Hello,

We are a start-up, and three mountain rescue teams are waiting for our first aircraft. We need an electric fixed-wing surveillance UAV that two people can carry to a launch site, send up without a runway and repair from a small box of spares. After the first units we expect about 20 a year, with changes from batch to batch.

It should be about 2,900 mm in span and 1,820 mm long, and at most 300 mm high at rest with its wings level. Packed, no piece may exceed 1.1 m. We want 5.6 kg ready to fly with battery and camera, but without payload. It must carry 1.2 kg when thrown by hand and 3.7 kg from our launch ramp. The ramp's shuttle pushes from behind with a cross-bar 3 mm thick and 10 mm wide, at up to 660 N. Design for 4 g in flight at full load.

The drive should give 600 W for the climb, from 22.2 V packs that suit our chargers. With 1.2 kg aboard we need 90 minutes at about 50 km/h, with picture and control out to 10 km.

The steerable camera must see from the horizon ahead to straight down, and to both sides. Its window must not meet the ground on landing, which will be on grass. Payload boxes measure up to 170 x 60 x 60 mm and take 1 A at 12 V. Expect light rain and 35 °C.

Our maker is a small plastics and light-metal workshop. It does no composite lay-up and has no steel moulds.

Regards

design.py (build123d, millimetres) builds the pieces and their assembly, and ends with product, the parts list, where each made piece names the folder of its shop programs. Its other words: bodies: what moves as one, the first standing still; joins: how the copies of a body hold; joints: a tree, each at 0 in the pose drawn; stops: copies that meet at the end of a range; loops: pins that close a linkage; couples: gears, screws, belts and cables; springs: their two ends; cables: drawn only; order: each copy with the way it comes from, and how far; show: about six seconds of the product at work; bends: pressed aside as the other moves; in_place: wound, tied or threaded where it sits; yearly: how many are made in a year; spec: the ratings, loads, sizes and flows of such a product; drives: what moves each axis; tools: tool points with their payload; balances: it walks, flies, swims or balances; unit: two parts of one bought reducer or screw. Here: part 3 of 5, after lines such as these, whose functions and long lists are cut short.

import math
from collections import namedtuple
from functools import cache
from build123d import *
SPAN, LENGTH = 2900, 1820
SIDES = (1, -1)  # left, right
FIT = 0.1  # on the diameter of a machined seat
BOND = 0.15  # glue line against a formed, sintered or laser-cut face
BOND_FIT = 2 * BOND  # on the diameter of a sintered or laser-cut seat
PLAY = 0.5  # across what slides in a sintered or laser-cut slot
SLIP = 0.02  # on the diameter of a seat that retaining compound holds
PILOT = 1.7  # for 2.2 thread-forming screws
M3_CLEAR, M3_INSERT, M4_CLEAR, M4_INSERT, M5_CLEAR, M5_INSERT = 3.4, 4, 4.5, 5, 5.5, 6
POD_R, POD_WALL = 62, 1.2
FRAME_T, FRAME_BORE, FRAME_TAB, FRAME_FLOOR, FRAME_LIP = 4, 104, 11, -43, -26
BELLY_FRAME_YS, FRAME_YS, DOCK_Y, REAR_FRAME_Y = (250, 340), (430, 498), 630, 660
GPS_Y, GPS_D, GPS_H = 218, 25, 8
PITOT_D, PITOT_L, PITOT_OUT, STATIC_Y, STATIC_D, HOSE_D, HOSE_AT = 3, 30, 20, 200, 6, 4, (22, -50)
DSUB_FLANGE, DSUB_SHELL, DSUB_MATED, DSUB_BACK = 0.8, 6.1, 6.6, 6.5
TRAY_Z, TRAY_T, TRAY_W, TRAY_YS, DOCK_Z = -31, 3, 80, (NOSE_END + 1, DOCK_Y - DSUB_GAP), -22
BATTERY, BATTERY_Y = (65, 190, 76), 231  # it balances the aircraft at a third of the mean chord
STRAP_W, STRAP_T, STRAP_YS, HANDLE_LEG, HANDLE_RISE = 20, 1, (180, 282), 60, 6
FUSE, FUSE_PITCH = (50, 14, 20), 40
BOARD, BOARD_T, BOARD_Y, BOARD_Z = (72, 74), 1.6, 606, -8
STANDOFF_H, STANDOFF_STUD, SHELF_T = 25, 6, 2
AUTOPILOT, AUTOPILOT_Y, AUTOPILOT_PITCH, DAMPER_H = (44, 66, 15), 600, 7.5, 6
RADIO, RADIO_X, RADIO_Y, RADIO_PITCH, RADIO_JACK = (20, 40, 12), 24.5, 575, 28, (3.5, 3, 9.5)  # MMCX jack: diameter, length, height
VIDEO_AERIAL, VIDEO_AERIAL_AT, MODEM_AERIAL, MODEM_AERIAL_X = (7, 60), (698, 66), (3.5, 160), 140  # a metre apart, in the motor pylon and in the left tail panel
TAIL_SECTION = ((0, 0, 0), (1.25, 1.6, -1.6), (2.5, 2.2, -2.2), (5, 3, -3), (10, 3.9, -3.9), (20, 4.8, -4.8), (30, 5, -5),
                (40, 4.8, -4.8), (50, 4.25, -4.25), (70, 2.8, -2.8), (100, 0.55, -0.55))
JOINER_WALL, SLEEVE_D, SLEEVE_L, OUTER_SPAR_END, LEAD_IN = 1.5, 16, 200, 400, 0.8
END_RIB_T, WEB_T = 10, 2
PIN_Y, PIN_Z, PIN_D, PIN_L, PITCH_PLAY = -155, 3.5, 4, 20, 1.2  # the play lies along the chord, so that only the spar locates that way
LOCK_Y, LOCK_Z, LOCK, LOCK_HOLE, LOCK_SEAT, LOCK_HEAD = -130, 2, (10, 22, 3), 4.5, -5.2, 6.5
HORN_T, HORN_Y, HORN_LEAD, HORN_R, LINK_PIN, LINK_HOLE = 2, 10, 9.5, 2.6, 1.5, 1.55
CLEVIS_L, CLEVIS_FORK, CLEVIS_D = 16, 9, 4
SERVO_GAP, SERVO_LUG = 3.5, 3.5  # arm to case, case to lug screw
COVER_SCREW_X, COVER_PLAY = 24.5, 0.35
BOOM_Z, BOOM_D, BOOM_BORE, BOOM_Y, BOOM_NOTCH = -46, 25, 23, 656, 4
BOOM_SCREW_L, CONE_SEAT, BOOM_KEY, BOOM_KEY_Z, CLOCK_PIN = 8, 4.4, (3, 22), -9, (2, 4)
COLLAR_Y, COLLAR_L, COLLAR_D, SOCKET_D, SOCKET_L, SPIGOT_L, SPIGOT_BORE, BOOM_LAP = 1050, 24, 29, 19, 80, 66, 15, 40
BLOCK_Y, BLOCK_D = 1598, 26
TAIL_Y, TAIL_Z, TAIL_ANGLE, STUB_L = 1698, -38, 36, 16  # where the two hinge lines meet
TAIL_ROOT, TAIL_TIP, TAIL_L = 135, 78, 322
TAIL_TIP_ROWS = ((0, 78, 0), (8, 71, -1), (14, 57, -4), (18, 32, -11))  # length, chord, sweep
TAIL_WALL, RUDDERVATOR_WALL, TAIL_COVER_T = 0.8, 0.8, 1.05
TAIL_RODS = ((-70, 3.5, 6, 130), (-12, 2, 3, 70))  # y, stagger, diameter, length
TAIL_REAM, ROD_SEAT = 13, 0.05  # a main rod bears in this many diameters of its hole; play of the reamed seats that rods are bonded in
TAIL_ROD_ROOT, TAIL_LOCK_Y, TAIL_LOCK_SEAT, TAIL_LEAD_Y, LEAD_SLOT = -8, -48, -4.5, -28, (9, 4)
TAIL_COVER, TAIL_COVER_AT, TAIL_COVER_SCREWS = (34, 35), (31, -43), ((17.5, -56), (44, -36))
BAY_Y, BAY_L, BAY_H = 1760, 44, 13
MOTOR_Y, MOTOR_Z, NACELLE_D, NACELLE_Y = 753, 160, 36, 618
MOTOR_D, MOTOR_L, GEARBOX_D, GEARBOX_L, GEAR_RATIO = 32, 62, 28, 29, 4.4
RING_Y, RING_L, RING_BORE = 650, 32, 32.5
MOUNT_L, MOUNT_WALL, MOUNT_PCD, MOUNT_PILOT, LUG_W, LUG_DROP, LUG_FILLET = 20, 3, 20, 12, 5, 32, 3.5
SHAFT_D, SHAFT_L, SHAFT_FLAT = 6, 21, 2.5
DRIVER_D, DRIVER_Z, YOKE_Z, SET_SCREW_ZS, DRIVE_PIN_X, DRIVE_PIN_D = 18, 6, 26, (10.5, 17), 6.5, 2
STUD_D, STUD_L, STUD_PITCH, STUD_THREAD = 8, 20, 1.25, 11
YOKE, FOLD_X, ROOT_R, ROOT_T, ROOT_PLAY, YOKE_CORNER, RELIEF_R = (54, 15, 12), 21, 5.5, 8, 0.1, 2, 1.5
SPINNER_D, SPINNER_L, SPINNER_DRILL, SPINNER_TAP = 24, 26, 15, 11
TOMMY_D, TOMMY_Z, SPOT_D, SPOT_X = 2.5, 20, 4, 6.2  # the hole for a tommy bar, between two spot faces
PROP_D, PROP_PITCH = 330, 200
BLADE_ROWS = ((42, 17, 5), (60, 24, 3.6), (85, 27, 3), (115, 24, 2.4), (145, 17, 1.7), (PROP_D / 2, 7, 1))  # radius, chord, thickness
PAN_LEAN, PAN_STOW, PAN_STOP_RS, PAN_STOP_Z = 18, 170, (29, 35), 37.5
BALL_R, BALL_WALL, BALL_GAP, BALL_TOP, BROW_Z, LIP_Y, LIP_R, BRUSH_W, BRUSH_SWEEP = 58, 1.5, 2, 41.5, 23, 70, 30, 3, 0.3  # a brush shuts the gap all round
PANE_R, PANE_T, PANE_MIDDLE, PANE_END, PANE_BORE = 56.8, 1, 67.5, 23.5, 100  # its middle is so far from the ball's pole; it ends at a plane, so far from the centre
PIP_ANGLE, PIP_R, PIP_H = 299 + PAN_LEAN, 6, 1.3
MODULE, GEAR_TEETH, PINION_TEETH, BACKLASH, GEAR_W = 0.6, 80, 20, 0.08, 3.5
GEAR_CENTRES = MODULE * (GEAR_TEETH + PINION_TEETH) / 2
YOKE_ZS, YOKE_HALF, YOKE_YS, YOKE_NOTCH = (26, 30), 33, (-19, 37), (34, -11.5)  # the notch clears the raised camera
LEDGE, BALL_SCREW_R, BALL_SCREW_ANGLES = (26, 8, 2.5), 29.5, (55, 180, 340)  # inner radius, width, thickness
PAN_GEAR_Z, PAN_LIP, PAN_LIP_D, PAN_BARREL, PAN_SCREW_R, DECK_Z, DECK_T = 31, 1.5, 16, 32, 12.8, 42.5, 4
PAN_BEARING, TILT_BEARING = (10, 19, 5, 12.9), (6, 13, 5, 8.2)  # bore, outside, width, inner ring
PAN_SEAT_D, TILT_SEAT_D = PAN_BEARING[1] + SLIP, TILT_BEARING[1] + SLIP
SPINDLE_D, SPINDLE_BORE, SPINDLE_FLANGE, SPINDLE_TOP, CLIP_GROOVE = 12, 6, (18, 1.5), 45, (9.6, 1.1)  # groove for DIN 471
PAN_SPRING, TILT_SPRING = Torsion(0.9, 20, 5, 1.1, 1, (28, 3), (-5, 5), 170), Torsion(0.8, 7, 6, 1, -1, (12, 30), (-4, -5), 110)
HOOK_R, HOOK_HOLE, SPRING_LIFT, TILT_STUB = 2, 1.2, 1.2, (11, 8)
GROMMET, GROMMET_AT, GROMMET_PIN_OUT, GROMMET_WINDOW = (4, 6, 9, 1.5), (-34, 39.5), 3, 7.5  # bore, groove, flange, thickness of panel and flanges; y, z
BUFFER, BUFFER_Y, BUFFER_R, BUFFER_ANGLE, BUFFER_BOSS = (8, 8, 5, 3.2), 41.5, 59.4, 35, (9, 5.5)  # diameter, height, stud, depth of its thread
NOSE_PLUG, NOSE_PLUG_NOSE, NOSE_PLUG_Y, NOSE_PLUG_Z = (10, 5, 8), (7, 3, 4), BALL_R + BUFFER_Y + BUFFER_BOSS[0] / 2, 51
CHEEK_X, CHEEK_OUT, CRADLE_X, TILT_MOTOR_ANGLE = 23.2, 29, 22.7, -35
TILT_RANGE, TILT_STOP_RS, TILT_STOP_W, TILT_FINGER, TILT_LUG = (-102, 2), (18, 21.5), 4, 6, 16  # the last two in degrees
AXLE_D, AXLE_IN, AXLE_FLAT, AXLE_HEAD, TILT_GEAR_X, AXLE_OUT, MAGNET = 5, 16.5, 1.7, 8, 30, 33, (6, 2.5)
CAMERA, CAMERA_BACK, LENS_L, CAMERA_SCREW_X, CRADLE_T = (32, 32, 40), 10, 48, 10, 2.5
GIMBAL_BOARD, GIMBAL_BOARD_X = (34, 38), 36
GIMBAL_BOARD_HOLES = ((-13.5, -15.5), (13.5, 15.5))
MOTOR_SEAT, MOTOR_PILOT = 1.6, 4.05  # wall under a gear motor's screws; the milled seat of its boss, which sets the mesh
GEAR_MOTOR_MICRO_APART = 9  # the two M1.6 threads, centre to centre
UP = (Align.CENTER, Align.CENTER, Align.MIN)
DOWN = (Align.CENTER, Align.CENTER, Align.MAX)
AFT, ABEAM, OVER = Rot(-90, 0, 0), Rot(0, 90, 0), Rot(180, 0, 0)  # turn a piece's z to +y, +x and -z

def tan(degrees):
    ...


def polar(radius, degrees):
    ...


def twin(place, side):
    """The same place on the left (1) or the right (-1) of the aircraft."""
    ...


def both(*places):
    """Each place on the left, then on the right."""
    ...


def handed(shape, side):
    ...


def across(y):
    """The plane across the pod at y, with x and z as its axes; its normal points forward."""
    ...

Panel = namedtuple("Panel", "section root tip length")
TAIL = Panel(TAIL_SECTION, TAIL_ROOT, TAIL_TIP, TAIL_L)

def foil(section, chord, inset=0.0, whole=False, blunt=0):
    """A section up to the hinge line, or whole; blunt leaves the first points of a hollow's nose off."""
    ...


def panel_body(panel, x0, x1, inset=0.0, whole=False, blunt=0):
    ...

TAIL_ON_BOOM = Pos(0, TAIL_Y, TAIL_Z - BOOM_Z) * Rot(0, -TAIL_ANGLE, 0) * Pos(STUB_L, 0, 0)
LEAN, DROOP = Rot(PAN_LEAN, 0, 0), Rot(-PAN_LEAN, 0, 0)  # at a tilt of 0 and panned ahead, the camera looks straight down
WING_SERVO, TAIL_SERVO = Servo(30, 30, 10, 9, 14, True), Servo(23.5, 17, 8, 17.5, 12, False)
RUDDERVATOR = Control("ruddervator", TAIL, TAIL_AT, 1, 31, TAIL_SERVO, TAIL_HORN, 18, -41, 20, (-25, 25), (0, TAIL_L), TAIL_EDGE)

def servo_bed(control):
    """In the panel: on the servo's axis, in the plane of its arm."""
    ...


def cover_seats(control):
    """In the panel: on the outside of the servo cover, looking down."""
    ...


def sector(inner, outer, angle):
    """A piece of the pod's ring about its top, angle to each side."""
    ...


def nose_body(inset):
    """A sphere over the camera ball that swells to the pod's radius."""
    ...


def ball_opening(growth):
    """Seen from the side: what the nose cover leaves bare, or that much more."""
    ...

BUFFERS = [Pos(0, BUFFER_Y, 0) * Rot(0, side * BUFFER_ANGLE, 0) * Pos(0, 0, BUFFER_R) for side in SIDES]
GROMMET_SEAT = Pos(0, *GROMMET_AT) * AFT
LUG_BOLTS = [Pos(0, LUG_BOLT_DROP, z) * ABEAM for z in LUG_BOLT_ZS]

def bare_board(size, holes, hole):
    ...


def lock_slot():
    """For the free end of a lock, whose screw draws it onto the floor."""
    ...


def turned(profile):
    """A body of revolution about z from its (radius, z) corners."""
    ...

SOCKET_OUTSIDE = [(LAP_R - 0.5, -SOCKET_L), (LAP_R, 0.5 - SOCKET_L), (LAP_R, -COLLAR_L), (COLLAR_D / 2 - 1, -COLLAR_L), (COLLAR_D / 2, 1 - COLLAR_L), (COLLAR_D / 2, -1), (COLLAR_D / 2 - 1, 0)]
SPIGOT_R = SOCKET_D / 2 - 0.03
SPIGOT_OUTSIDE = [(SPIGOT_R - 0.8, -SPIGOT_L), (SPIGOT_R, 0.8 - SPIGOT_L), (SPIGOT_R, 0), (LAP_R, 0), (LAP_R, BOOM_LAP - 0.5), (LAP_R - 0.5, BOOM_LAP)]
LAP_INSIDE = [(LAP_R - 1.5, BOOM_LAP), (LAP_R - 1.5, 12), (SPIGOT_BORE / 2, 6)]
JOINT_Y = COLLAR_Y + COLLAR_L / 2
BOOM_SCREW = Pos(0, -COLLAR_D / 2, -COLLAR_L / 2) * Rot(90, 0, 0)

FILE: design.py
CONE_MOUTH = BOOM_SCREW * Pos(0, 0, SPIGOT_R - COLLAR_D / 2)
BOOM_KEY_AT = Pos(SPIGOT_R - 0.5, 0, BOOM_KEY_Z) * Rot(0, -90, 0)  # through the spigot, and out to the right
# A pin from below clocks each bonded lap: front boom, socket and receptacle; spigot and plug; rear boom and spigot; rear boom and tail block
CLOCK_PINS = [Pos(0, radius, z) * Rot(-90, 0, 0) for radius, z in ((BOOM_D / 2, 6 - SOCKET_L), (SPIGOT_R - 0.1, 7 - SPIGOT_L), (BOOM_D / 2, BOOM_LAP / 2), (BOOM_D / 2, BLOCK_Y - JOINT_Y - BOOM_LAP / 2))]


def pinned(shape, pins, play):
    with BuildPart() as piece:
        add(shape)
        with Locations(*pins):
            Hole((CLOCK_PIN[0] + play) / 2, CLOCK_PIN[1] + 1.5)
    return piece.part


def key_slot():
    with BuildSketch() as slot:
        SlotCenterToCenter(-2 * BOOM_KEY_Z, BOOM_KEY[0] + FIT)
    return slot.sketch


def make_boom_socket():
    with BuildPart() as socket:
        add(turned([(SOCKET_D / 2, -SOCKET_L), *SOCKET_OUTSIDE, (SOCKET_D / 2 + 0.5, 0), (SOCKET_D / 2, -0.5)]))
        with Locations(BOOM_SCREW):
            Hole(2, 8)  # M4
        extrude(Rot(0, -90, 0) * key_slot(), amount=COLLAR_D, mode=Mode.SUBTRACT)  # the key enters it before the contacts meet
    return pinned(socket.part, CLOCK_PINS[:1], SLIP)


def make_boom_spigot():
    with BuildPart() as spigot:
        add(turned([(SPIGOT_BORE / 2, -SPIGOT_L), *SPIGOT_OUTSIDE, *LAP_INSIDE]))
        with Locations(CONE_MOUTH):
            CounterSinkHole(0.75, CONE_SEAT / 2, 3, counter_sink_angle=90)  # the thumb screw's point seats here, and takes up all play
        with Locations(BOOM_KEY_AT):
            Hole((BOOM_KEY[0] + SLIP) / 2, SOCKET_D + 1)
    return pinned(spigot.part, CLOCK_PINS[1:3], SLIP)


def tail_rod_places(side):
    """In a tail panel; left and right rods cross in the tail block, one behind the other."""
    return [Pos(TAIL_ROD_ROOT - STUB_L, y + side * stagger, 0) * ABEAM for y, stagger, _, _ in TAIL_RODS]


TAIL_LOCK = Pos(END_RIB_T / 2, TAIL_LOCK_Y, 0) * Rot(0, 0, 90)
MODEM_AERIAL_ON_TAIL = Pos(MODEM_AERIAL_X, TAIL_LEAD_Y, 0) * ABEAM  # outboard of the carbon rods


def make_tail_block():
    radius, bore, lap, floor = BLOCK_D / 2, BLOCK_D / 2 - 1.4, (BOOM_BORE - BOND_FIT) / 2, -2
    with BuildPart() as room:
        with Locations(Pos(0, BLOCK_Y + 3, 0) * AFT):
            Cylinder(bore, LENGTH - radius - BLOCK_Y - 3, rotation=(0, 0, -90), align=UP)
            Cylinder(lap - 1.6, BOOM_LAP + 3, align=DOWN)
        for y0, y1 in ((TAIL_RODS[0][0] - 9, TAIL_LOCK_Y + 7), (TAIL_RODS[1][0] - 6, TAIL_RODS[1][0] + 6)):
            with Locations((0, TAIL_Y + (y0 + y1) / 2, floor)):
                Box(40, y1 - y0, 30, align=UP, mode=Mode.SUBTRACT)  # bridges that hold the rods
    with BuildPart() as block:
        with BuildSketch():
            with BuildLine():
                Polyline((0, LENGTH), (0, BLOCK_Y - BOOM_LAP), (lap - 0.6, BLOCK_Y - BOOM_LAP), (lap, BLOCK_Y - BOOM_LAP + 0.6), (lap, BLOCK_Y),
                         (BOOM_D / 2, BLOCK_Y), (radius, BLOCK_Y + 6), (radius, LENGTH - radius))
                RadiusArc((radius, LENGTH - radius), (0, LENGTH), -radius)
            make_face()
        revolve(axis=Axis.Y)
        for side in SIDES:
            with BuildPart(mode=Mode.PRIVATE) as stub:
                add(TAIL_ON_BOOM * panel_body(Panel(TAIL_SECTION, TAIL_ROOT, TAIL_ROOT, 1), -STUB_L - 6, -BOND, whole=True))
                split(bisect_by=Plane.YZ)
            add(handed(stub.part, side))
        add(room.part, mode=Mode.SUBTRACT)
        for side in SIDES:
            for place, (_, _, diameter, length) in zip(tail_rod_places(side), TAIL_RODS):
                with Locations(twin(TAIL_ON_BOOM * place, side)):
                    Cylinder((diameter + ROD_SEAT) / 2, length, align=UP, mode=Mode.SUBTRACT)
        with Locations(*both(TAIL_ON_BOOM * TAIL_LOCK * Pos(0, LOCK[1] / 2 - LOCK_HOLE, 0))):
            Box(LOCK[0] + BOND_FIT, LOCK[1] + BOND_FIT, LOCK[2] + BOND_FIT, mode=Mode.SUBTRACT)
        with BuildSketch(*both(TAIL_ON_BOOM * Pos(0, TAIL_LEAD_Y, 0) * ABEAM)):
            SlotOverall(*LEAD_SLOT, rotation=90)  # a servo plug passes
        extrude(amount=-STUB_L - 2, mode=Mode.SUBTRACT)
        with BuildSketch(Plane.YZ):  # a finger reaches the servo plugs here
            with Locations((BAY_Y, 0)):
                SlotOverall(BAY_L, BAY_H)
        extrude(amount=BLOCK_D, both=True, mode=Mode.SUBTRACT)
        with Locations((0, BAY_Y, -BAY_H / 2)):
            Box(12, 14, bore - BAY_H / 2 + 0.2, align=DOWN)  # pad for their socket
    return pinned(block.part, [Pos(0, JOINT_Y, 0) * AFT * CLOCK_PINS[3]], BOND_FIT)


def tail_cover_outline(play):
    with BuildSketch() as outline:
        with Locations(TAIL_COVER_AT):
            RectangleRounded(TAIL_COVER[0] - 2 * play, TAIL_COVER[1] - 2 * play, 3 - play)
    return outline.sketch


@cache
def tail_cover(play):
    with BuildPart() as cover:
        add(panel_body(TAIL, 0, 60, -0.5 * (play == 0)))
        add(panel_body(TAIL, -1, 61, TAIL_COVER_T), mode=Mode.SUBTRACT)
        extrude(tail_cover_outline(play), amount=-20, mode=Mode.INTERSECT)
    return cover.part


def make_tail_servo_cover(side):
    with BuildPart() as cover:
        add(tail_cover(COVER_PLAY))
        with Locations(servo_bed(RUDDERVATOR)):
            Box(HORN_T + 1, 16, 30, mode=Mode.SUBTRACT)
        with Locations(*cover_seats(RUDDERVATOR)):
            Hole(1.2, 3)
            Cylinder(2.3, 2, align=UP, mode=Mode.SUBTRACT)
    return handed(cover.part, side)


def make_tail_panel(side):
    servo, rods, ((_, _, main_d, main_l), (_, _, rear_d, rear_l)) = TAIL_SERVO, tail_rod_places(side), TAIL_RODS
    with BuildPart() as room:
        add(panel_body(TAIL, 1.5, TAIL_L - 2, TAIL_WALL, blunt=4))
        Box(2 * TAIL_L, 2.4, 30, mode=Mode.SUBTRACT)  # rear web
        for place, (_, _, diameter, length) in zip(rods, TAIL_RODS):
            with Locations(place):
                Box(30, diameter + 2 + PITCH_PLAY * (place is rods[1]), length + 2, align=UP, mode=Mode.SUBTRACT)
        with BuildSketch():  # main web, servo box and lock boss
            Polygon((100, -68), (100, -68.8), (TAIL_L - 30, -40.8), (TAIL_L - 30, -40), align=None)
            add(tail_cover_outline(-1))
            with Locations((0, TAIL_LOCK_Y)):
                Rectangle(30, LOCK[0] + PITCH_PLAY + 2)
            if side > 0:
                with Locations(*[(MODEM_AERIAL_X + MODEM_AERIAL[1] * share, TAIL_LEAD_Y) for share in (0.1, 0.9)]):
                    Rectangle(4, MODEM_AERIAL[0] + 2.5)  # two eyes hold the aerial
        extrude(amount=20, both=True, mode=Mode.SUBTRACT)
    with BuildPart() as panel:
        for x, chord, sweep in TAIL_TIP_ROWS:
            with BuildSketch(Plane.YZ.offset(TAIL_L + x)):
                with Locations((sweep, 0)):
                    add(foil(TAIL_SECTION, chord, whole=True))
        loft()
        add(panel_body(TAIL, 0, TAIL_L))
        add(room.part, mode=Mode.SUBTRACT)
        add(tail_cover(0), mode=Mode.SUBTRACT)
        with Locations(servo_bed(RUDDERVATOR) * Pos(0, 0, servo.thick / 2 + 0.05)):
            with Locations((SERVO_GAP + servo.tall / 2, servo.length / 2 - servo.front, 0)):
                Box(servo.tall + BOND_FIT, servo.length + BOND_FIT, 20, align=DOWN, mode=Mode.SUBTRACT)
            with Locations((1, 0, 0)):
                Box(SERVO_GAP + 2, 16, 20, align=DOWN, mode=Mode.SUBTRACT)
        with BuildSketch(Pos(0, TAIL_LEAD_Y, 0) * ABEAM):
            SlotOverall(*LEAD_SLOT, rotation=90)
        extrude(amount=TAIL_COVER_AT[0] + TAIL_COVER[0] / 2 + 2, mode=Mode.SUBTRACT)
        if side > 0:
            with Locations(MODEM_AERIAL_ON_TAIL):
                Cylinder((MODEM_AERIAL[0] + BOND_FIT) / 2, MODEM_AERIAL[1], align=UP, mode=Mode.SUBTRACT)
        with Locations((31, TAIL_LEAD_Y - 4, 2)):
            Box(14, 8, 20, align=DOWN, mode=Mode.SUBTRACT)  # the lead's way from the servo
        with Locations(rods[0] * Pos(0, 0, STUB_L - TAIL_ROD_ROOT)):
            Cylinder((main_d + FIT) / 2, TAIL_REAM * main_d, align=UP, mode=Mode.SUBTRACT)
        with Locations(rods[0] * Pos(0, 0, main_l + 3)):
            Cylinder((main_d + BOND_FIT) / 2, main_l + 3 - STUB_L + TAIL_ROD_ROOT - TAIL_REAM * main_d, align=DOWN, mode=Mode.SUBTRACT)
        with BuildSketch(rods[1]):  # the rear rod sets the incidence only
            SlotCenterToCenter(PITCH_PLAY, rear_d + BOND_FIT, rotation=90)
        extrude(amount=rear_l + 3, mode=Mode.SUBTRACT)
        with BuildSketch(TAIL_LOCK * Rot(90, 0, 0)):
            add(lock_slot())
        extrude(amount=END_RIB_T / 2 + 0.5, both=True, mode=Mode.SUBTRACT)
        with Locations(TAIL_LOCK * Pos(0, 0, TAIL_LOCK_SEAT)):
            Cylinder(LOCK_HEAD / 2, 5, align=DOWN, mode=Mode.SUBTRACT)
            Cylinder(M3_CLEAR / 2, 8, align=UP, mode=Mode.SUBTRACT)
        with Locations(*cover_seats(RUDDERVATOR)):
            Hole(PILOT / 2, 8)
        with Locations(Pos(TAIL_L - 12, 0, 0) * AFT, Pos(80, 0, 0) * AFT):
            Hole(1.5, 3)  # powder comes out here
        with Locations(*[Pos(0, TAIL_RODS[0][0] + way * 11.5, 0) * ABEAM for way in SIDES]):
            Hole(2.1, 3)
    return handed(panel.part, side)


# ---------------------------------------------------------------- propeller drive

def make_nacelle_ring():
    return turned([(RING_BORE / 2, 0), (NACELLE_D / 2, 0), (NACELLE_D / 2, RING_L - 0.5), (NACELLE_D / 2 - 0.5, RING_L), (RING_BORE / 2 + 0.4, RING_L), (RING_BORE / 2, RING_L - 0.4)])


MOUNT_SCREWS = [polar(MOUNT_PCD / 2, 45 + 90 * k) for k in range(4)]


def mount_outline(corner=LUG_FILLET):
    with BuildSketch() as outline:
        Circle(NACELLE_D / 2)
        Rectangle(LUG_W, LUG_DROP, align=(Align.CENTER, Align.MIN))
        fillet(outline.vertices().filter_by_position(Axis.Y, 1, NACELLE_D / 2), corner)
    return outline.sketch


def make_motor_mount():
    with BuildPart() as mount:
        with BuildSketch(Plane.XY.offset(-MOUNT_L)):
            add(mount_outline())
        extrude(amount=MOUNT_L + MOUNT_WALL)
        Cylinder(GEARBOX_D / 2 + 0.25, MOUNT_L, align=DOWN, mode=Mode.SUBTRACT)
        Hole((MOUNT_PILOT + FIT) / 2)
        with Locations(*MOUNT_SCREWS):
            Hole(M3_CLEAR / 2)
        with Locations(*LUG_BOLTS):
            Hole(M3_CLEAR / 2)
    return mount.part


DRIVER_OUTSIDE = [(DRIVER_D / 2 - 0.5, DRIVER_Z), (DRIVER_D / 2, DRIVER_Z + 0.5), (DRIVER_D / 2, YOKE_Z), (STUD_D / 2, YOKE_Z), (STUD_D / 2, YOKE_Z + STUD_L - 0.8), (STUD_D / 2 - 0.8, YOKE_Z + STUD_L)]
SET_SCREWS = [Pos(0, -SHAFT_FLAT - 5, z) * Rot(90, 0, 0) for z in SET_SCREW_ZS]
DRIVE_PINS = [Pos(side * DRIVE_PIN_X, 0, YOKE_Z - 5) for side in SIDES]


def make_propeller_driver():
    with BuildPart() as driver:
        add(turned([(SHAFT_D / 2 + 0.01, SHAFT_L + 0.5), (SHAFT_D / 2 + 0.01, DRIVER_Z), *DRIVER_OUTSIDE, (0, YOKE_Z + STUD_L), (0, SHAFT_L + 0.5)]))  # M8 on the stud
        with Locations(*SET_SCREWS):
            Hole(2, 7)  # M4
        with Locations(*DRIVE_PINS):
            Cylinder((DRIVE_PIN_D + SLIP) / 2, 5, align=UP, mode=Mode.SUBTRACT)
    return driver.part


SLOT_FLOOR, SLOT_HALF = FOLD_X - ROOT_R - ROOT_PLAY, (ROOT_T + ROOT_PLAY) / 2
RELIEFS = [(side * (SLOT_FLOOR + 1), way * (SLOT_HALF - 1)) for side in SIDES for way in SIDES]
FOLD_PINS = [Rot(0, 0, turn) * Pos(FOLD_X, 0, YOKE[2] / 2) * Rot(90, 0, 0) for turn in (0, 180)]


def yoke_outline(corner=0.0):
    with BuildSketch() as outline:
        RectangleRounded(*YOKE[:2], YOKE_CORNER)
        with Locations(*[(side * (SLOT_FLOOR + 10), 0) for side in SIDES]):
            Rectangle(20, 2 * SLOT_HALF, mode=Mode.SUBTRACT)
        if corner:
            fillet(outline.vertices().filter_by_position(Axis.X, -SLOT_FLOOR - 1, SLOT_FLOOR + 1), corner)
    return outline.sketch

def make_blade_yoke():  # the floors of its slots stop the blades, open and folded
    with BuildPart() as yoke:
        with BuildSketch():
            add(yoke_outline())
            with Locations(*RELIEFS):
                Circle(RELIEF_R, mode=Mode.SUBTRACT)
            Circle((STUD_D + FIT) / 2, mode=Mode.SUBTRACT)
            with GridLocations(2 * DRIVE_PIN_X, 0, 2, 1):
                Circle((DRIVE_PIN_D + FIT) / 2, mode=Mode.SUBTRACT)
        extrude(amount=YOKE[2])
        with Locations(*FOLD_PINS):
            Hole((3 + FIT) / 2)
    return yoke.part


SPINNER_TIP = 3
SPINNER_SHOULDER = (SPINNER_D / 2, 5)
SPINNER_R = 32  # of its flank


def make_spinner():  # it is the nut that clamps the yoke, and the stud turns into it
    with BuildPart() as spinner:
        with BuildSketch(Plane.XZ):
            with BuildLine():
                Polyline((SPINNER_TIP, SPINNER_L), (0, SPINNER_L), (0, SPINNER_DRILL), (3.4, SPINNER_DRILL), (3.4, SPINNER_TAP), (STUD_D / 2, SPINNER_TAP), (STUD_D / 2, 0), (SPINNER_D / 2, 0), SPINNER_SHOULDER)
                RadiusArc(SPINNER_SHOULDER, (SPINNER_TIP, SPINNER_L), -SPINNER_R)
            make_face()
        revolve(axis=Axis.Z)
        with Locations(Pos(0, 0, TOMMY_Z) * ABEAM):
            Hole(TOMMY_D / 2)
        with Locations(*both(Pos(SPOT_X, 0, TOMMY_Z) * ABEAM)):
            Cylinder(SPOT_D / 2, SPINNER_D / 2, align=UP, mode=Mode.SUBTRACT)
    return spinner.part


# ---------------------------------------------------------------- gimbal

@cache
def spur_gear(teeth):
    """An involute outline, 20 degrees, with a tooth on +x."""
    pitch = MODULE * teeth / 2
    base, root, tip = pitch * math.cos(math.radians(20)), pitch - 1.25 * MODULE, pitch + MODULE

    def half_angle(radius):
        roll = math.acos(min(1, base / radius))
        return math.degrees((math.pi * MODULE / 2 - BACKLASH) / (2 * pitch) + tan(20) - math.radians(20) - math.tan(roll) + roll)

    with BuildSketch() as gear:
        with BuildLine():
            for k in range(teeth):
                rise, fall, following = ([polar(r, 360 * n / teeth + way * half_angle(r)) for r in (root, pitch, tip)] for n, way in ((k, -1), (k, 1), (k + 1, -1)))
                add([Edge.make_three_point_arc(*rise), Edge.make_line(rise[2], fall[2]), Edge.make_three_point_arc(*fall), Edge.make_line(fall[0], following[0])])
        make_face()
    return gear.sketch


def mesh_turn(bearing):
    """How a pinion stands whose centre lies at that angle from a gear's first tooth."""
    return bearing + 180 + (180 + bearing * GEAR_TEETH) / PINION_TEETH


def fan(inner, outer, start, end):
    with BuildSketch() as band:
        Circle(outer)
        Circle(inner, mode=Mode.SUBTRACT)
        Polygon((0, 0), *[polar(3 * outer, start + (end - start) * k / 3) for k in range(4)], align=None, mode=Mode.INTERSECT)
    return band.sketch


def spring_corners(spring):
    """About its axis: the foot of the first hook, both ends of the first leg, both ends of the second, and the tip of the second hook."""
    x, rise, (first, second) = spring.radius, spring.coils * spring.pitch, (spring.hand * leg for leg in spring.legs)
    return [Vector(x, y, z) for y, z in ((-first, spring.hooks[0]), (-first, 0), (0, 0), (0, rise), (second, rise), (second, rise + spring.hooks[1]))]


def make_torsion_spring(spring):
    corners, thick = spring_corners(spring), spring.wire + FIT
    with BuildPart() as coil:
        with Locations((0, 0, -thick / 2)):
            add(tube(2 * spring.radius + thick, 2 * spring.radius - thick, spring.coils * spring.pitch + thick))
        for leg in (corners[:3], corners[:2:-1]):
            with BuildLine() as path:
                FilletPolyline(*leg, radius=HOOK_R)
            with BuildSketch(Plane(leg[0])):
                Circle(spring.wire / 2)
            sweep(path=path.line)
    return coil.part


def hooked_at(spring, end, bearing):
    """Turns a spring so that its first (0) or last (-1) hook lies at that angle."""
    hook = spring_corners(spring)[end]
    return Rot(0, 0, bearing - math.degrees(math.atan2(hook.Y, hook.X)))


GEAR_SIDE = Rot(0, -90, 0)
# In the ball. The pan spring hooks into a ledge and into the deck, the tilt spring into its gear and into the yoke
PAN_SPRING_AT = Pos(0, 0, PAN_GEAR_Z + GEAR_W + SPRING_LIFT) * hooked_at(PAN_SPRING, 0, BALL_SCREW_ANGLES[1])
TILT_SPRING_ON_GEAR = Pos(0, 0, TILT_GEAR_X + GEAR_W + SPRING_LIFT) * hooked_at(TILT_SPRING, -1, 27)
TILT_SPRING_AT = GEAR_SIDE * TILT_SPRING_ON_GEAR
PAN_HOOKS, TILT_HOOKS = ([place * Pos(spring_corners(spring)[end]) for end in (0, -1)] for place, spring in ((PAN_SPRING_AT, PAN_SPRING), (TILT_SPRING_AT, TILT_SPRING)))
GEAR_HOOK = Pos(*tuple(((GEAR_SIDE.inverse() * DROOP.inverse()) * TILT_HOOKS[0]).position)[:2], TILT_GEAR_X + GEAR_W)
BALL_SCREWS = [Rot(0, 0, angle) * Pos(BALL_SCREW_R, 0, YOKE_ZS[1]) for angle in BALL_SCREW_ANGLES]
PANE = Rot(180 - PANE_MIDDLE, 0, 0)


def spherical_cap(inner, outer, end):
    """A spherical shell about z, above that height."""
    with BuildPart() as cap:
        Sphere(outer)
        Sphere(inner, mode=Mode.SUBTRACT)
        split(bisect_by=Plane.XY.offset(end))
    return cap.part


def pan_stop(bearing, outer):
    """One on the ball and one on the bracket end the pan both ways; its encoder is zeroed against them."""
    return fan(PAN_STOP_RS[0], outer, bearing - (180 - PAN_STOW) / 2, bearing + (180 - PAN_STOW) / 2)


def make_nose_ball():  # the yoke goes in through the pane's opening
    with BuildPart() as fittings:
        with Locations(*[screw * Pos(LEDGE[0] - BALL_SCREW_R, 0, 0) for screw in BALL_SCREWS]):
            Box(BALL_R, *LEDGE[1:], align=(Align.MIN, Align.CENTER, Align.MIN))
            with Locations((YOKE_YS[1] - LEDGE[0] + 2, 0, 0)):
                Box(BALL_R, 2, 12, align=(Align.MIN, Align.CENTER, Align.MIN))  # a rib on each ledge
        with BuildSketch(Plane.XY.offset(PAN_STOP_Z)):
            add(pan_stop(270, BALL_R))
        extrude(amount=BALL_TOP - PAN_STOP_Z)
        add(PANE * spherical_cap(PANE_R - BALL_WALL, BALL_R, PANE_END - 2))  # the pane's frame
        Sphere(BALL_R - 0.5, rotation=(0, 0, 90), mode=Mode.INTERSECT)
    with BuildPart() as pip:  # takes the ground before the shell does
        with Locations((0, *polar(BALL_R + PIP_H - PIP_R, PIP_ANGLE))):
            Sphere(PIP_R)
        Sphere(BALL_R - 0.5, mode=Mode.SUBTRACT)
    with BuildPart() as ball:
        Sphere(BALL_R, rotation=(0, 0, 90))
        Sphere(BALL_R - BALL_WALL, rotation=(0, 0, 90), mode=Mode.SUBTRACT)
        add([fittings.part, pip.part])
        split(bisect_by=Plane.XY.offset(BALL_TOP), keep=Keep.BOTTOM)
        add(PANE * spherical_cap(PANE_R - BOND, BALL_R + 1, PANE_END - BOND), mode=Mode.SUBTRACT)
        with Locations(PANE * Pos(0, 0, PANE_END - 3)):
            Cylinder(PANE_BORE / 2, BALL_R, align=UP, mode=Mode.SUBTRACT)
        with Locations(*BALL_SCREWS):
            Hole(1.2, 5)
        with Locations(PAN_HOOKS[0]):
            Hole(HOOK_HOLE / 2, 5)
    return ball.part


def make_camera_pane():  # concentric with the camera's axes, so that it only shifts the focus
    return spherical_cap(PANE_R, PANE_R + PANE_T, PANE_END)


PAN_MOTOR = Pos(0, GEAR_CENTRES, YOKE_ZS[0])
TILT_MOTOR = Pos(-CHEEK_X, *polar(GEAR_CENTRES, TILT_MOTOR_ANGLE)) * Rot(0, -90, 0)
GEAR_MOTOR_SCREWS = [Pos(way * GEAR_MOTOR_MICRO_APART / 2, 0, MOTOR_SEAT) for way in SIDES]
GIMBAL_BOARD_AT = Pos(GIMBAL_BOARD_X + BOARD_T, 0, 0) * Rot(0, -90, 0)  # its parts face the tilt axle's magnet


def make_gimbal_yoke():
    with BuildPart() as yoke:
        with BuildSketch(Plane.XY.offset(YOKE_ZS[0])):
            with Locations((0, sum(YOKE_YS) / 2)):
                Rectangle(2 * YOKE_HALF, YOKE_YS[1] - YOKE_YS[0])
            Circle(YOKE_YS[1] + 1, mode=Mode.INTERSECT)
            with Locations((0, YOKE_NOTCH[1])):
                Rectangle(YOKE_NOTCH[0], 20, align=(Align.CENTER, Align.MAX), mode=Mode.SUBTRACT)
            with Locations((-YOKE_HALF, TILT_HOOKS[1].position.Y)):
                Rectangle(2 * (-TILT_HOOKS[1].position.X + 3 - YOKE_HALF), 6)  # anchors the tilt spring
            Circle((SPINDLE_D + SLIP) / 2, mode=Mode.SUBTRACT)
        extrude(amount=YOKE_ZS[1] - YOKE_ZS[0])
        with BuildSketch(Plane.YZ.offset(-CHEEK_X)):  # drive side
            Polygon((-10, YOKE_ZS[0]), (-10, -6), (14, -26), (32, -26), (32, -8), (16, YOKE_ZS[0]), align=None)
        extrude(amount=CHEEK_X - CHEEK_OUT)
        with BuildSketch(Plane.YZ.offset(-CHEEK_X)):  # the cradle's finger meets these two lugs at the ends of the tilt
            for end, way in zip(TILT_RANGE[::-1], SIDES):
                face = 90 - PAN_LEAN + end + way * TILT_FINGER
                add(fan(*TILT_STOP_RS, *sorted((face, face + way * TILT_LUG))))
        extrude(amount=TILT_STOP_W)
        with BuildSketch(Plane.YZ.offset(CHEEK_X)):  # sensor side
            Polygon((-19, YOKE_ZS[0]), (-19, -17), (-11, -17), (19, -4), (19, YOKE_ZS[0]), align=None)
            with Locations((0, 20)):
                SlotOverall(14, 8, mode=Mode.SUBTRACT)  # for the leads
        extrude(amount=CHEEK_OUT - CHEEK_X)
        with Locations(*[GIMBAL_BOARD_AT * Pos(x, y, BOARD_T) for x, y in GIMBAL_BOARD_HOLES]):
            Cylinder(2.6, GIMBAL_BOARD_X - CHEEK_OUT, align=UP)
            Hole(PILOT / 2, 7)
        with Locations(*both(Pos(CHEEK_OUT, 0, 0) * ABEAM)):
            Cylinder(TILT_SEAT_D / 2, TILT_BEARING[2], align=DOWN, mode=Mode.SUBTRACT)
            Hole(TILT_BEARING[1] / 2 - 1, CHEEK_OUT - CHEEK_X)
        for motor in (PAN_MOTOR, TILT_MOTOR):
            with BuildSketch(motor):
                Circle(MOTOR_PILOT / 2)
                with GridLocations(GEAR_MOTOR_MICRO_APART, 0, 2, 1):
                    Circle(1)
            extrude(amount=MOTOR_SEAT, mode=Mode.SUBTRACT)
            with BuildSketch(motor * Pos(0, 0, MOTOR_SEAT)):
                SlotCenterToCenter(GEAR_MOTOR_MICRO_APART - 0.5, 5)
            extrude(amount=6, mode=Mode.SUBTRACT)
        with Locations(*BALL_SCREWS):
            Hole(PILOT / 2, 6)
        with Locations(TILT_HOOKS[1]):
            Hole(HOOK_HOLE / 2, 3.5)
    return yoke.part


PAN_SEAT_Z = PAN_GEAR_Z + PAN_LIP
SPINDLE_OUTSIDE = [(SPINDLE_FLANGE[0] / 2, YOKE_ZS[0] - SPINDLE_FLANGE[1]), (SPINDLE_FLANGE[0] / 2, YOKE_ZS[0]), (SPINDLE_D / 2, YOKE_ZS[0]), (SPINDLE_D / 2, PAN_SEAT_Z),
                   ((PAN_BEARING[0] - SLIP) / 2, PAN_SEAT_Z), ((PAN_BEARING[0] - SLIP) / 2, SPINDLE_TOP - 0.4), (PAN_BEARING[0] / 2 - 0.4, SPINDLE_TOP)]


def make_pan_spindle():  # hollow, for the camera's lead
    with BuildPart() as spindle:
        add(turned([(SPINDLE_BORE / 2, YOKE_ZS[0] - SPINDLE_FLANGE[1]), *SPINDLE_OUTSIDE, (SPINDLE_BORE / 2, SPINDLE_TOP)]))
        with BuildSketch(Plane.XY.offset(DECK_Z)):
            Circle(SPINDLE_D / 2)
            Circle(CLIP_GROOVE[0] / 2, mode=Mode.SUBTRACT)
        extrude(amount=CLIP_GROOVE[1], mode=Mode.SUBTRACT)
    return spindle.part


PAN_SCREWS = [polar(PAN_SCREW_R, 30 + 120 * k) for k in range(3)]


def make_pan_gear():  # it stands still and houses both pan bearings
    with BuildPart() as gear:
        with BuildSketch(Plane.XY.offset(PAN_GEAR_Z)):
            add(spur_gear(GEAR_TEETH))
        extrude(amount=GEAR_W)
        with Locations((0, 0, DECK_Z)):
            Cylinder(PAN_BARREL / 2, DECK_Z - PAN_GEAR_Z, align=DOWN)
            Cylinder(PAN_SEAT_D / 2, DECK_Z - PAN_SEAT_Z, align=DOWN, mode=Mode.SUBTRACT)
            Cone(PAN_SEAT_D / 2, PAN_SEAT_D / 2 + 0.3, 0.3, align=DOWN, mode=Mode.SUBTRACT)
        Hole(PAN_LIP_D / 2)
        with Locations(*PAN_SCREWS):
            Hole(1.25)  # M2.5
    return gear.part


def make_pan_bracket():  # about the ball's centre
    inner, room, back = BUFFER_R - BUFFER[1], BALL_R + BALL_GAP - 1.8, NOSE_PLUG_Y - BALL_R
    with BuildPart() as arch:  # behind the ball; it carries the two buffers and the socket
        with BuildSketch(across(back)):
            add(sector(inner - BUFFER_BOSS[1], inner - PLAY, BUFFER_ANGLE))
        extrude(amount=BUFFER_BOSS[0])
        with BuildSketch(across(back)):
            add(sector(inner - BUFFER_BOSS[1], room, 16))
        extrude(amount=back - 22)
        with Locations(*[buffer * Pos(0, 0, -BUFFER[1]) for buffer in BUFFERS]):
            Cylinder(BUFFER_BOSS[0] / 2, BUFFER_BOSS[1], align=DOWN)
        add(LEAN * OVER * spherical_cap(1, BALL_R + 1, -DECK_Z), mode=Mode.SUBTRACT)
    with BuildPart() as deck:
        with BuildSketch(Plane.XY.offset(DECK_Z)):
            Polygon((-10, -24), (10, -24), (19, -8), (19, 20), (15, 44), (-15, 44), (-19, 20), (-19, -8), align=None)
            Circle(8.75, mode=Mode.SUBTRACT)
            with Locations(*PAN_SCREWS):
                Circle(1.35, mode=Mode.SUBTRACT)
            with Locations(tuple((Rot(0, 0, PAN_STOW) * PAN_HOOKS[1]).position)[:2]):
                Circle(HOOK_HOLE / 2, mode=Mode.SUBTRACT)
        extrude(amount=DECK_T)
        with BuildSketch(Plane.XY.offset(DECK_Z)):
            add(pan_stop(90, PAN_STOP_RS[1]))
        extrude(amount=PAN_STOP_Z - DECK_Z)
    with BuildPart() as bracket:
        add([LEAN * deck.part, arch.part])
        with BuildSketch(GROMMET_SEAT):  # eye for the grommet
            Circle(GROMMET[2] / 2 + 1)
            Rectangle(16, GROMMET[2] / 2 + 1, align=(Align.CENTER, Align.MIN))
        extrude(amount=-GROMMET[3])
        with Locations(AFT):
            Cylinder(room, 4 * BALL_R, mode=Mode.INTERSECT)
        with Locations(GROMMET_SEAT):
            Cylinder(GROMMET[2] / 2 + PLAY, GROMMET_PIN_OUT + 1, align=UP, mode=Mode.SUBTRACT)
            Box(GROMMET_WINDOW, GROMMET[2], GROMMET_PIN_OUT + 1, align=(Align.CENTER, Align.MIN, Align.MIN), mode=Mode.SUBTRACT)  # the flange's pocket is open through the deck
            Hole(GROMMET[1] / 2, GROMMET[3])
            with Locations((0, 0, -GROMMET[3])):
                Box(40, 40, 20, align=DOWN, mode=Mode.SUBTRACT)
        with Locations(*[buffer * Pos(0, 0, -BUFFER[1]) for buffer in BUFFERS]):
            Hole(M3_INSERT / 2, BUFFER_BOSS[1] + 1)
        with Locations((0, back, NOSE_PLUG_Z)):
            Box(NOSE_PLUG[0] + BOND_FIT, NOSE_PLUG[2] + BOND, NOSE_PLUG[1] + BOND_FIT, align=(Align.CENTER, Align.MAX, Align.CENTER), mode=Mode.SUBTRACT)
        with BuildSketch(Plane.YZ):  # groove for the lead, over the ball's rim
            floor = [tuple((LEAN * Pos(0, y, DECK_Z + 1.5)).position)[1:] for y in (0, 42)]
            Polygon(*floor, (back - NOSE_PLUG[2] - 2, NOSE_PLUG_Z - 1), (back - NOSE_PLUG[2], NOSE_PLUG_Z - 1), (back - NOSE_PLUG[2], POD_R), (floor[0][0], POD_R), align=None)
        extrude(amount=2, both=True, mode=Mode.SUBTRACT)
    return bracket.part


def axle_section(play):
    with BuildSketch() as section:
        Circle((AXLE_D + play) / 2)
        with Locations((AXLE_FLAT + play / 2, 0)):
            Rectangle(AXLE_D, 2 * AXLE_D, align=(Align.MIN, Align.CENTER), mode=Mode.SUBTRACT)
    return section.sketch


CAMERA_SCREWS = [Pos(side * CAMERA_SCREW_X, 0, CAMERA_BACK + CRADLE_T) for side in SIDES]


def make_camera_cradle():
    with BuildPart() as cradle:
        with BuildSketch(Plane.YZ):
            Polygon((-12, CAMERA_BACK + CRADLE_T), (-6, -6), (6, -6), (12, CAMERA_BACK + CRADLE_T), align=None)
        extrude(amount=CRADLE_X, both=True)
        with BuildSketch(Plane.YZ.offset(-CRADLE_X)):
            add(fan(CAMERA_BACK, TILT_STOP_RS[1], 90 - TILT_FINGER, 90 + TILT_FINGER))  # stop finger
        extrude(amount=CRADLE_X - CAMERA[0] / 2 - PLAY)
        with Locations((0, 0, CAMERA_BACK)):
            Box(CAMERA[0] + PLAY, 50, 50, align=DOWN, mode=Mode.SUBTRACT)
        with Locations(*CAMERA_SCREWS):
            Hole(1.1, 5)
        with Locations(ABEAM):
            Cylinder((AXLE_D + BOND_FIT) / 2, CRADLE_X, align=UP, mode=Mode.SUBTRACT)
        with BuildSketch(GEAR_SIDE):
            add(axle_section(BOND_FIT))
        extrude(amount=CRADLE_X, mode=Mode.SUBTRACT)
    return cradle.part


AXLE_OUTSIDE = [(AXLE_D / 2 - 0.4, AXLE_IN), (AXLE_D / 2, AXLE_IN + 0.4), (AXLE_D / 2, CRADLE_X), (TILT_BEARING[0] / 2 - 0.2, CRADLE_X), ((TILT_BEARING[0] - SLIP) / 2, CRADLE_X + 0.2),
                ((TILT_BEARING[0] - SLIP) / 2, CHEEK_OUT), (AXLE_HEAD / 2, CHEEK_OUT)]


def make_tilt_axle():
    pocket = AXLE_OUT - MAGNET[1]
    return turned([(0, AXLE_IN), *AXLE_OUTSIDE, (AXLE_HEAD / 2, AXLE_OUT), ((MAGNET[0] + FIT) / 2, AXLE_OUT), ((MAGNET[0] + FIT) / 2, pocket), (0, pocket)])


def make_tilt_gear():
    with BuildPart() as gear:
        add(turned([(0, AXLE_IN), *AXLE_OUTSIDE, (AXLE_HEAD / 2, TILT_GEAR_X), (0, TILT_GEAR_X)]))
        with Locations((AXLE_FLAT, 0, CRADLE_X)):
            Box(AXLE_D, 2 * AXLE_D, CRADLE_X, align=(Align.MIN, Align.CENTER, Align.MAX), mode=Mode.SUBTRACT)  # the flat drives the cradle
        with BuildSketch(Plane.XY.offset(TILT_GEAR_X)):
            add(spur_gear(GEAR_TEETH))
        extrude(amount=GEAR_W)
        with Locations((0, 0, TILT_GEAR_X + GEAR_W)):
            Cylinder(TILT_STUB[0] / 2, TILT_STUB[1], align=UP)  # arbor of the tilt spring
        chamfer(gear.edges().group_by(Axis.Z)[-1], 0.5)
        with Locations(GEAR_HOOK):
            Hole(HOOK_HOLE / 2)
    return gear.part


def make_gimbal_board():
    return bare_board(GIMBAL_BOARD, GIMBAL_BOARD_HOLES, 2.4)


# ---------------------------------------------------------------- bought parts

@cache
def tube(outside, bore, length):
    with BuildPart() as stock:
        Cylinder(outside / 2, length, align=UP)
        if bore:
            Hole(bore / 2)
    return stock.part


@cache
def screw(thread, length, head, high, dome):
    """Its origin lies under the head; dome is the radius on the head's edge."""
    with BuildPart() as fastener:
        Cylinder(head / 2, high, align=UP)
        fillet(fastener.edges().group_by(Axis.Z)[-1], dome)
        Cylinder(thread / 2, length, align=DOWN)
        with BuildSketch(Plane.XY.offset(high)):
            RegularPolygon(thread * 0.36, 6)
        extrude(amount=-high * 0.6, mode=Mode.SUBTRACT)
    return fastener.part


def button_screw(length):
    return screw(3, length, 5.7, 1.65, 1.3)


def tapping_screw(length):
    return screw(2.2, length, 4.2, 1.8, 0.9)


def make_wing_bolt():
    with BuildPart() as bolt:
        add(turned([(0, -30), (2.5, -30), (2.5, -3.1), (5.6, 0), (0, 0)]))
        with BuildSketch():
            RegularPolygon(1.7, 6)
        extrude(amount=-2.3, mode=Mode.SUBTRACT)
    return bolt.part


@cache
def hexagon(flats, bore, length):
    with BuildPart() as nut:
        with BuildSketch():
            RegularPolygon(flats / 2, 6, major_radius=False)
            Circle(bore / 2, mode=Mode.SUBTRACT)
        extrude(amount=length)
    return nut.part


@cache
def sunk(outside, bore, length):
    """An insert, set screw or threaded rod: from z = 0 down."""
    with BuildPart() as part:
        Cylinder(outside / 2, length, align=DOWN)
        if bore:
            Hole(bore / 2)
    return part.part


def make_thumb_screw():
    """The origin is its cone's apex."""
    collar = BOOM_SCREW_L + 0.5
    return turned([(0, 0.5), (0.5, 0.5), (2, 2), (2, collar), (4, collar), (4, collar + 5), (7.5, collar + 5), (8, collar + 5.5), (8, collar + 8), (7.5, collar + 8.5), (0, collar + 8.5)])


@cache
def rod(diameter, length):
    with BuildPart() as stock:
        Cylinder(diameter / 2, length, align=UP)
        chamfer(stock.edges().filter_by(GeomType.CIRCLE), LEAD_IN)
    return stock.part


def make_front_boom():
    with BuildPart() as boom:
        with Locations((0, 0, BOOM_Y - JOINT_Y)):
            add(tube(BOOM_D, BOOM_BORE, JOINT_Y - COLLAR_L - BOOM_Y))
            Box(BOOM_NOTCH, BOOM_D, REAR_FRAME_Y + FRAME_T / 2 - BOOM_Y, align=(Align.CENTER, Align.MAX, Align.MIN), mode=Mode.SUBTRACT)
    return pinned(boom.part, CLOCK_PINS[:1], FIT)


def make_rear_boom():
    return pinned(tube(BOOM_D, BOOM_BORE, BLOCK_Y - JOINT_Y), CLOCK_PINS[2:], FIT)


def make_standoff():
    with BuildPart() as standoff:
        with BuildSketch():
            RegularPolygon(2.75, 6, major_radius=False)
        extrude(amount=STANDOFF_H)
        Cylinder(1.5, STANDOFF_STUD, align=DOWN)
        with Locations((0, 0, STANDOFF_H)):
            Hole(1.5, 8)
    return standoff.part


def make_static_port():
    """Its face is flush with the shell, on z = 0; its barb points along x."""
    with BuildPart() as port:
        add(turned([(0.5, 0), (STATIC_D / 2 - 0.05, 0), (STATIC_D / 2 - 0.05, -1.45), (5, -1.45), (5, -7), (0, -7), (0, -5.5), (0.5, -5.5)]))
        with Locations(Pos(0, 0, -4.8) * ABEAM):
            Cylinder(1.25, 9, align=UP)
            Cylinder(0.6, 9, align=UP, mode=Mode.SUBTRACT)
    return port.part


def make_hose_tee():
    with BuildPart() as tee:
        Cylinder(HOSE_D / 2 + 0.5, 14, rotation=(0, 90, 0))
        Cylinder(HOSE_D / 2 + 0.1, 12, align=UP)
        Cylinder(0.8, 14, rotation=(0, 90, 0), mode=Mode.SUBTRACT)
        Cylinder(0.7, 12, align=UP, mode=Mode.SUBTRACT)
    return tee.part


def bearing_rings(size):
    bore, outside, wide, ring = size
    return tube(ring, bore, wide), tube(outside, ring + 0.2, wide)


def make_circlip():
    with BuildPart() as clip:
        with BuildSketch():
            with Locations((0, -0.4)):
                Circle(6.2)
            with Locations((-2, 6.2), (2, 6.2)):
                Circle(1.7)
                Circle(0.7, mode=Mode.SUBTRACT)
            Circle(CLIP_GROOVE[0] / 2, mode=Mode.SUBTRACT)
            Rectangle(1, 10, align=(Align.CENTER, Align.MIN), mode=Mode.SUBTRACT)
        extrude(amount=1)
    return clip.part


def make_servo_case(servo):
    """z is the output's axis, with the arm's plane at z = 0."""
    with BuildPart() as case:
        with Locations((0, servo.length / 2 - servo.front, -SERVO_GAP)):
            Box(servo.thick, servo.length, servo.tall, align=DOWN)
        fillet(case.edges().filter_by(Axis.Z), 0.8)
        with Locations((0, 0, -SERVO_GAP)):
            Cylinder(3.5, 1, align=UP)
            Hole(2.03, 8)
        if servo.lugs:
            with BuildSketch(Plane.YZ):
                with Locations((servo.length / 2 - servo.front, -SERVO_GAP - servo.tall / 2)):
                    SlotCenterToCenter(servo.length + 2 * SERVO_LUG, 6)
                    with GridLocations(servo.length + 2 * SERVO_LUG, 0, 2, 1):
                        Circle(1.2, mode=Mode.SUBTRACT)
            extrude(amount=0.75, both=True)
    return case.part


def make_servo_output(servo):
    with BuildPart() as output:
        with BuildSketch():
            Circle(3.4)
            with Locations((0, -servo.arm / 2)):
                SlotCenterToCenter(servo.arm, 4.4, rotation=90)
            with Locations((0, -servo.arm)):
                Circle(LINK_HOLE / 2, mode=Mode.SUBTRACT)
        extrude(amount=HORN_T / 2, both=True)
        Cylinder(3, SERVO_GAP - 1.1, align=DOWN)
        Cylinder(2, SERVO_GAP + 7.9, align=DOWN)
    return output.part


def make_clevis():
    with BuildPart() as clevis:
        with BuildSketch(Plane.YZ):
            with Locations((0, CLEVIS_FORK / 2)):
                SlotCenterToCenter(CLEVIS_FORK, CLEVIS_D - 0.4, rotation=90)
            Circle(LINK_PIN / 2, mode=Mode.SUBTRACT)
        extrude(amount=CLEVIS_D / 2, both=True)
        with Locations((0, 0, CLEVIS_FORK - 1)):
            Box(HORN_T + 0.2, 10, 20, align=DOWN, mode=Mode.SUBTRACT)
        with Locations((0, 0, CLEVIS_L)):
            Cylinder(CLEVIS_D / 2 - 0.1, CLEVIS_L - CLEVIS_FORK, align=DOWN)
            Hole(1, CLEVIS_L - CLEVIS_FORK + 1)
    return clevis.part


@cache
def block(size, radius=0.0, align=UP):
    with BuildPart() as box:
        Box(*size, align=align)
        if radius:
            fillet(box.edges().filter_by(Axis.Y), radius)
    return box.part


def make_plug(size, nose):
    with BuildPart() as plug:
        Box(size[1], size[0], size[2], align=DOWN)
        Box(nose[1], nose[0], nose[2], align=UP)
    return plug.part


def make_socket(size, nose, play=0.0):
    with BuildPart() as socket:
        Box(size[1], size[0], size[2], align=UP)
        Box(nose[1] + play, nose[0] + play, nose[2] + 0.5, align=UP, mode=Mode.SUBTRACT)
    return socket.part


def make_d_shell(male, shell):
    """The flange lies on z = 0, the mating side above it."""
    with BuildPart() as connector:
        with BuildSketch():
            RectangleRounded(shell.flange, shell.pitch + 5.8, 1)
            with GridLocations(0, shell.pitch, 1, 2):
                Circle(1.55, mode=Mode.SUBTRACT)
        extrude(amount=DSUB_FLANGE)
        Box(shell.body, shell.pitch - 6, DSUB_BACK, align=DOWN)
        with BuildSketch(Plane.XY.offset(DSUB_FLANGE)):
            RectangleRounded(*((shell.mouth + 1, shell.pitch - 7.1) if male else (shell.mouth - 0.4, shell.pitch - 8.7)), 2.5)
            if male:
                RectangleRounded(shell.mouth, shell.pitch - 8.1, 2.5, mode=Mode.SUBTRACT)
        extrude(amount=DSUB_SHELL)
    return connector.part


def make_boom_connector(male):
    """A flat keys the pair."""
    body = [(0, 0), (7.45, 0), (7.45, 12), (0, 12)] if male else [(0, -13), (9.45, -13), (9.45, -0.5), (0, -0.5)]
    with BuildPart() as connector:
        add(turned(body))
        with BuildSketch():
            Circle(4 if male else 4.05)
            with Locations((0, -3 if male else -3.05)):
                Rectangle(8, 2, align=(Align.CENTER, Align.MAX), mode=Mode.SUBTRACT)
        extrude(amount=-5 if male else -5.5, mode=Mode.ADD if male else Mode.SUBTRACT)
    return pinned(connector.part, [Pos(0, 0, SPIGOT_L) * CLOCK_PINS[male]], FIT)


def make_arming_socket():
    return turned([(0, -8.5), (7.95, -8.5), (7.95, 0), (10, 0), (10, 1), (5.55, 1), (5.55, -2), (6.05, -2), (6.05, -4), (5.55, -4), (5.55, -7), (0, -7)])


def make_arming_plug():
    """A bead latches it in its socket; a finger or a streamer pulls it by the eye."""
    with BuildPart() as plug:
        add(turned([(0, -6.5), (5.5, -6.5), (5.5, -3.9), (6, -3), (5.5, -2.1), (5.5, 1), (9, 1), (9, 2), (8, 3), (0, 3)]))
        with BuildSketch(Plane.YZ) as tab:
            Polygon((-8, 3), (8, 3), (8, 13), (-3, 13), align=None)
            fillet(tab.vertices().group_by(Axis.Y)[-1], 3)
            with Locations((2, 8)):
                Circle(2.5, mode=Mode.SUBTRACT)
        extrude(amount=1.5, both=True)
    return plug.part


def make_gps_aerial():
    with BuildPart() as aerial:
        Cylinder(GPS_D / 2, GPS_H, align=UP)
        fillet(aerial.edges().group_by(Axis.Z)[-1], 3)
    return aerial.part


def make_strap(size, radius):
    """A loop round a box on the tray, through the tray's slots."""
    with BuildPart() as strap:
        with BuildSketch(Plane.XZ) as loop:
            with Locations((0, (size[2] - TRAY_T) / 2)):
                Rectangle(size[0] + 2 * STRAP_T, size[2] + TRAY_T + 2 * STRAP_T)
                fillet(loop.vertices().group_by(Axis.Y)[-1], radius + STRAP_T)
                RectangleRounded(size[0], size[2] + TRAY_T, radius, mode=Mode.SUBTRACT)
            with Locations((0, -TRAY_T)):
                Rectangle(size[0], radius + 1, align=(Align.CENTER, Align.MIN), mode=Mode.SUBTRACT)
        extrude(amount=STRAP_W / 2, both=True)
    return strap.part


def make_battery_handle():
    """Webbing on both flanks of the battery, with a bow over its top for two fingers."""
    wide, _, top = BATTERY
    with BuildPart() as handle:
        with BuildSketch(Plane.XZ):
            for growth, mode in ((STRAP_T, Mode.ADD), (0, Mode.SUBTRACT)):
                with Locations((0, HANDLE_RISE)):
                    RectangleRounded(wide + 2 * growth, 2 * (top + growth), 10 + growth, mode=mode)
            with Locations((0, top - HANDLE_LEG)):
                Rectangle(2 * wide, 2 * top, align=(Align.CENTER, Align.MIN), mode=Mode.INTERSECT)
        extrude(amount=STRAP_W / 2, both=True)
    return handle.part


def make_fuse_holder():
    with BuildPart() as holder:
        Box(*FUSE, align=UP)
        chamfer(holder.edges().group_by(Axis.Z)[-1], 2)
        with GridLocations(FUSE_PITCH, 0, 2, 1):
            Hole(1.5, 7)
    return holder.part


def make_autopilot():
    with BuildPart() as case:
        with BuildSketch():
            RectangleRounded(*AUTOPILOT[:2], 4)
        extrude(amount=AUTOPILOT[2])
        chamfer(case.edges().group_by(Axis.Z)[-1], 1.5)
        with Locations((0, -AUTOPILOT[1] / 2, AUTOPILOT[2] / 2)):
            with GridLocations(AUTOPILOT_PITCH, 0, 5, 1):
                Box(AUTOPILOT_PITCH - 1, 4, 5, mode=Mode.SUBTRACT)  # latching sockets
    return case.part


def make_radio():
    with BuildPart() as radio:
        Box(*RADIO, align=UP)
        with Locations((0, 8, RADIO[2])):
            with GridLocations(4, 0, 4, 1):
                Box(2, 18, 3, mode=Mode.SUBTRACT)  # fins
        with Locations(Pos(0, RADIO[1] / 2, RADIO_JACK[2]) * AFT):
            Cylinder(RADIO_JACK[0] / 2, RADIO_JACK[1], align=UP)
        with GridLocations(0, RADIO_PITCH, 1, 2):
            Hole(1.5, 6)
    return radio.part


def make_brush_seal():
    """As it lies between the nose cover and the ball."""
    with BuildPart() as brush:
        add(nose_body(POD_WALL))
        with Locations(Pos(0, BALL_R, 0) * AFT):
            Sphere(BALL_R - BRUSH_SWEEP, mode=Mode.SUBTRACT)
        add(ball_opening(PLAY + BRUSH_W), mode=Mode.INTERSECT)
        add(ball_opening(PLAY), mode=Mode.SUBTRACT)
    return brush.part


def make_grommet():
    """Its panel lies under z = 0."""
    bore, groove, flange, thick = GROMMET[0] / 2, GROMMET[1] / 2, GROMMET[2] / 2, GROMMET[3]
    half = [(bore, thick), (flange - 0.5, thick), (flange, thick - 0.5), (flange, 0), (groove, 0)]
    return turned([*half, *[(r, -thick - z) for r, z in half[::-1]]])


def buffer_parts():
    """Head plate with its tapped bush, rubber, and foot plate with its stud, from z = 0 down."""
    (radius, high, stud, deep), plate, bush = (BUFFER[0] / 2, *BUFFER[1:]), 1, 2.2
    head = [(radius, -plate), (bush, -plate), (bush, -deep - 0.6), (0, -deep - 0.6)]
    return (turned([(0, -deep), (1.5, -deep), (1.5, 0), (radius, 0), *head]), turned([*head, (0, plate - high), (radius, plate - high)]),
            turned([(0, plate - high), (radius, plate - high), (radius, -high), (1.5, -high), (1.5, -high - stud), (0, -high - stud)]))


def make_motor_case():
    rear, front = -GEARBOX_L, -GEARBOX_L - MOTOR_L
    with BuildPart() as case:
        add(turned([(2.03, front), (MOTOR_D / 2 - 1, front), (MOTOR_D / 2, front + 1), (MOTOR_D / 2, rear), (2.03, rear), (2.03, rear - 5),
                    (MOTOR_D / 2 - 1, rear - 5), (MOTOR_D / 2 - 1, front + 5), (2.03, front + 5)]))
        with Locations((0, 0, front)):  # the air comes in from the nacelle
            with PolarLocations(10.5, 4, 45):
                Hole(3, 5)
        with Locations(*[Rot(0, 0, 90 * k + 45) * Pos(MOTOR_D / 2, 0, rear - 8) * ABEAM for k in range(4)]):
            Hole(2.5, 2)
    return case.part


def make_motor_stator():
    rear, front = -GEARBOX_L - 7, -GEARBOX_L - MOTOR_L + 7
    with BuildPart() as stator:
        add(turned([(7.5, front), (13, front), (13, front + 5), (MOTOR_D / 2 - 1, front + 5), (MOTOR_D / 2 - 1, rear - 5), (13, rear - 5), (13, rear), (7.5, rear)]))
        with PolarLocations(MOTOR_D / 2 - 1, 4, 45):
            Hole(3, -front)  # cooling ducts
    return stator.part


def make_motor_rotor():
    rear, front = -GEARBOX_L, -GEARBOX_L - MOTOR_L
    return turned([(0, front + 0.5), (2, front + 0.5), (2, front + 5.1), (3, front + 5.1), (3, front + 12), (7, front + 12), (7, rear - 12), (3, rear - 12),
                   (3, rear - 5.1), (2, rear - 5.1), (2, rear + 1), (2.8, rear + 1), (2.8, rear + 10), (0, rear + 10)])


def make_gearbox_housing():
    with BuildPart() as housing:
        add(turned([(12, -GEARBOX_L), (GEARBOX_D / 2, -GEARBOX_L), (GEARBOX_D / 2, 0), (MOUNT_PILOT / 2, 0), (MOUNT_PILOT / 2, 2.5), (SHAFT_D / 2 + 0.03, 2.5),
                    (SHAFT_D / 2 + 0.03, -14), (12, -14)]))
        with Locations(*MOUNT_SCREWS):
            Hole(1.5, 7)
    return housing.part


def make_gearbox_output():
    with BuildPart() as output:
        add(turned([(0, -18.5), (11, -18.5), (11, -14.1), (SHAFT_D / 2, -14.1), (SHAFT_D / 2, SHAFT_L - 0.5), (SHAFT_D / 2 - 0.5, SHAFT_L), (0, SHAFT_L)]))
        with Locations((0, 0, -18.5)):
            with PolarLocations(7.4, 3):
                Cylinder(4.4, 9, align=DOWN)  # planets
        with Locations((0, -SHAFT_FLAT, DRIVER_Z + 1)):
            Box(SHAFT_D, SHAFT_D, SHAFT_L, align=(Align.CENTER, Align.MAX, Align.MIN), mode=Mode.SUBTRACT)
    return output.part


def make_blade():
    """About its pin, with x along the blade."""
    with BuildPart() as blade:
        with BuildSketch(Plane.YZ.offset(ROOT_R + 3)):
            Ellipse(ROOT_T / 2 - 0.2, ROOT_R - 0.5, rotation=90)
        for radius, chord, thick in BLADE_ROWS:
            with BuildSketch(Plane.YZ.offset(radius - FOLD_X)):
                Ellipse(chord / 2, thick / 2, rotation=90 - math.degrees(math.atan2(PROP_PITCH, math.tau * radius)))
        loft(ruled=True)
        with BuildSketch() as root:
            with Locations((-ROOT_R, 0)):
                Rectangle(2 * ROOT_R + 3, 2 * ROOT_R, align=(Align.MIN, Align.CENTER))
            fillet(root.vertices().group_by(Axis.X)[0].sort_by(Axis.Y)[-1], ROOT_R)
            Circle(1.53, mode=Mode.SUBTRACT)
        extrude(amount=ROOT_T / 2, both=True)
    return blade.part
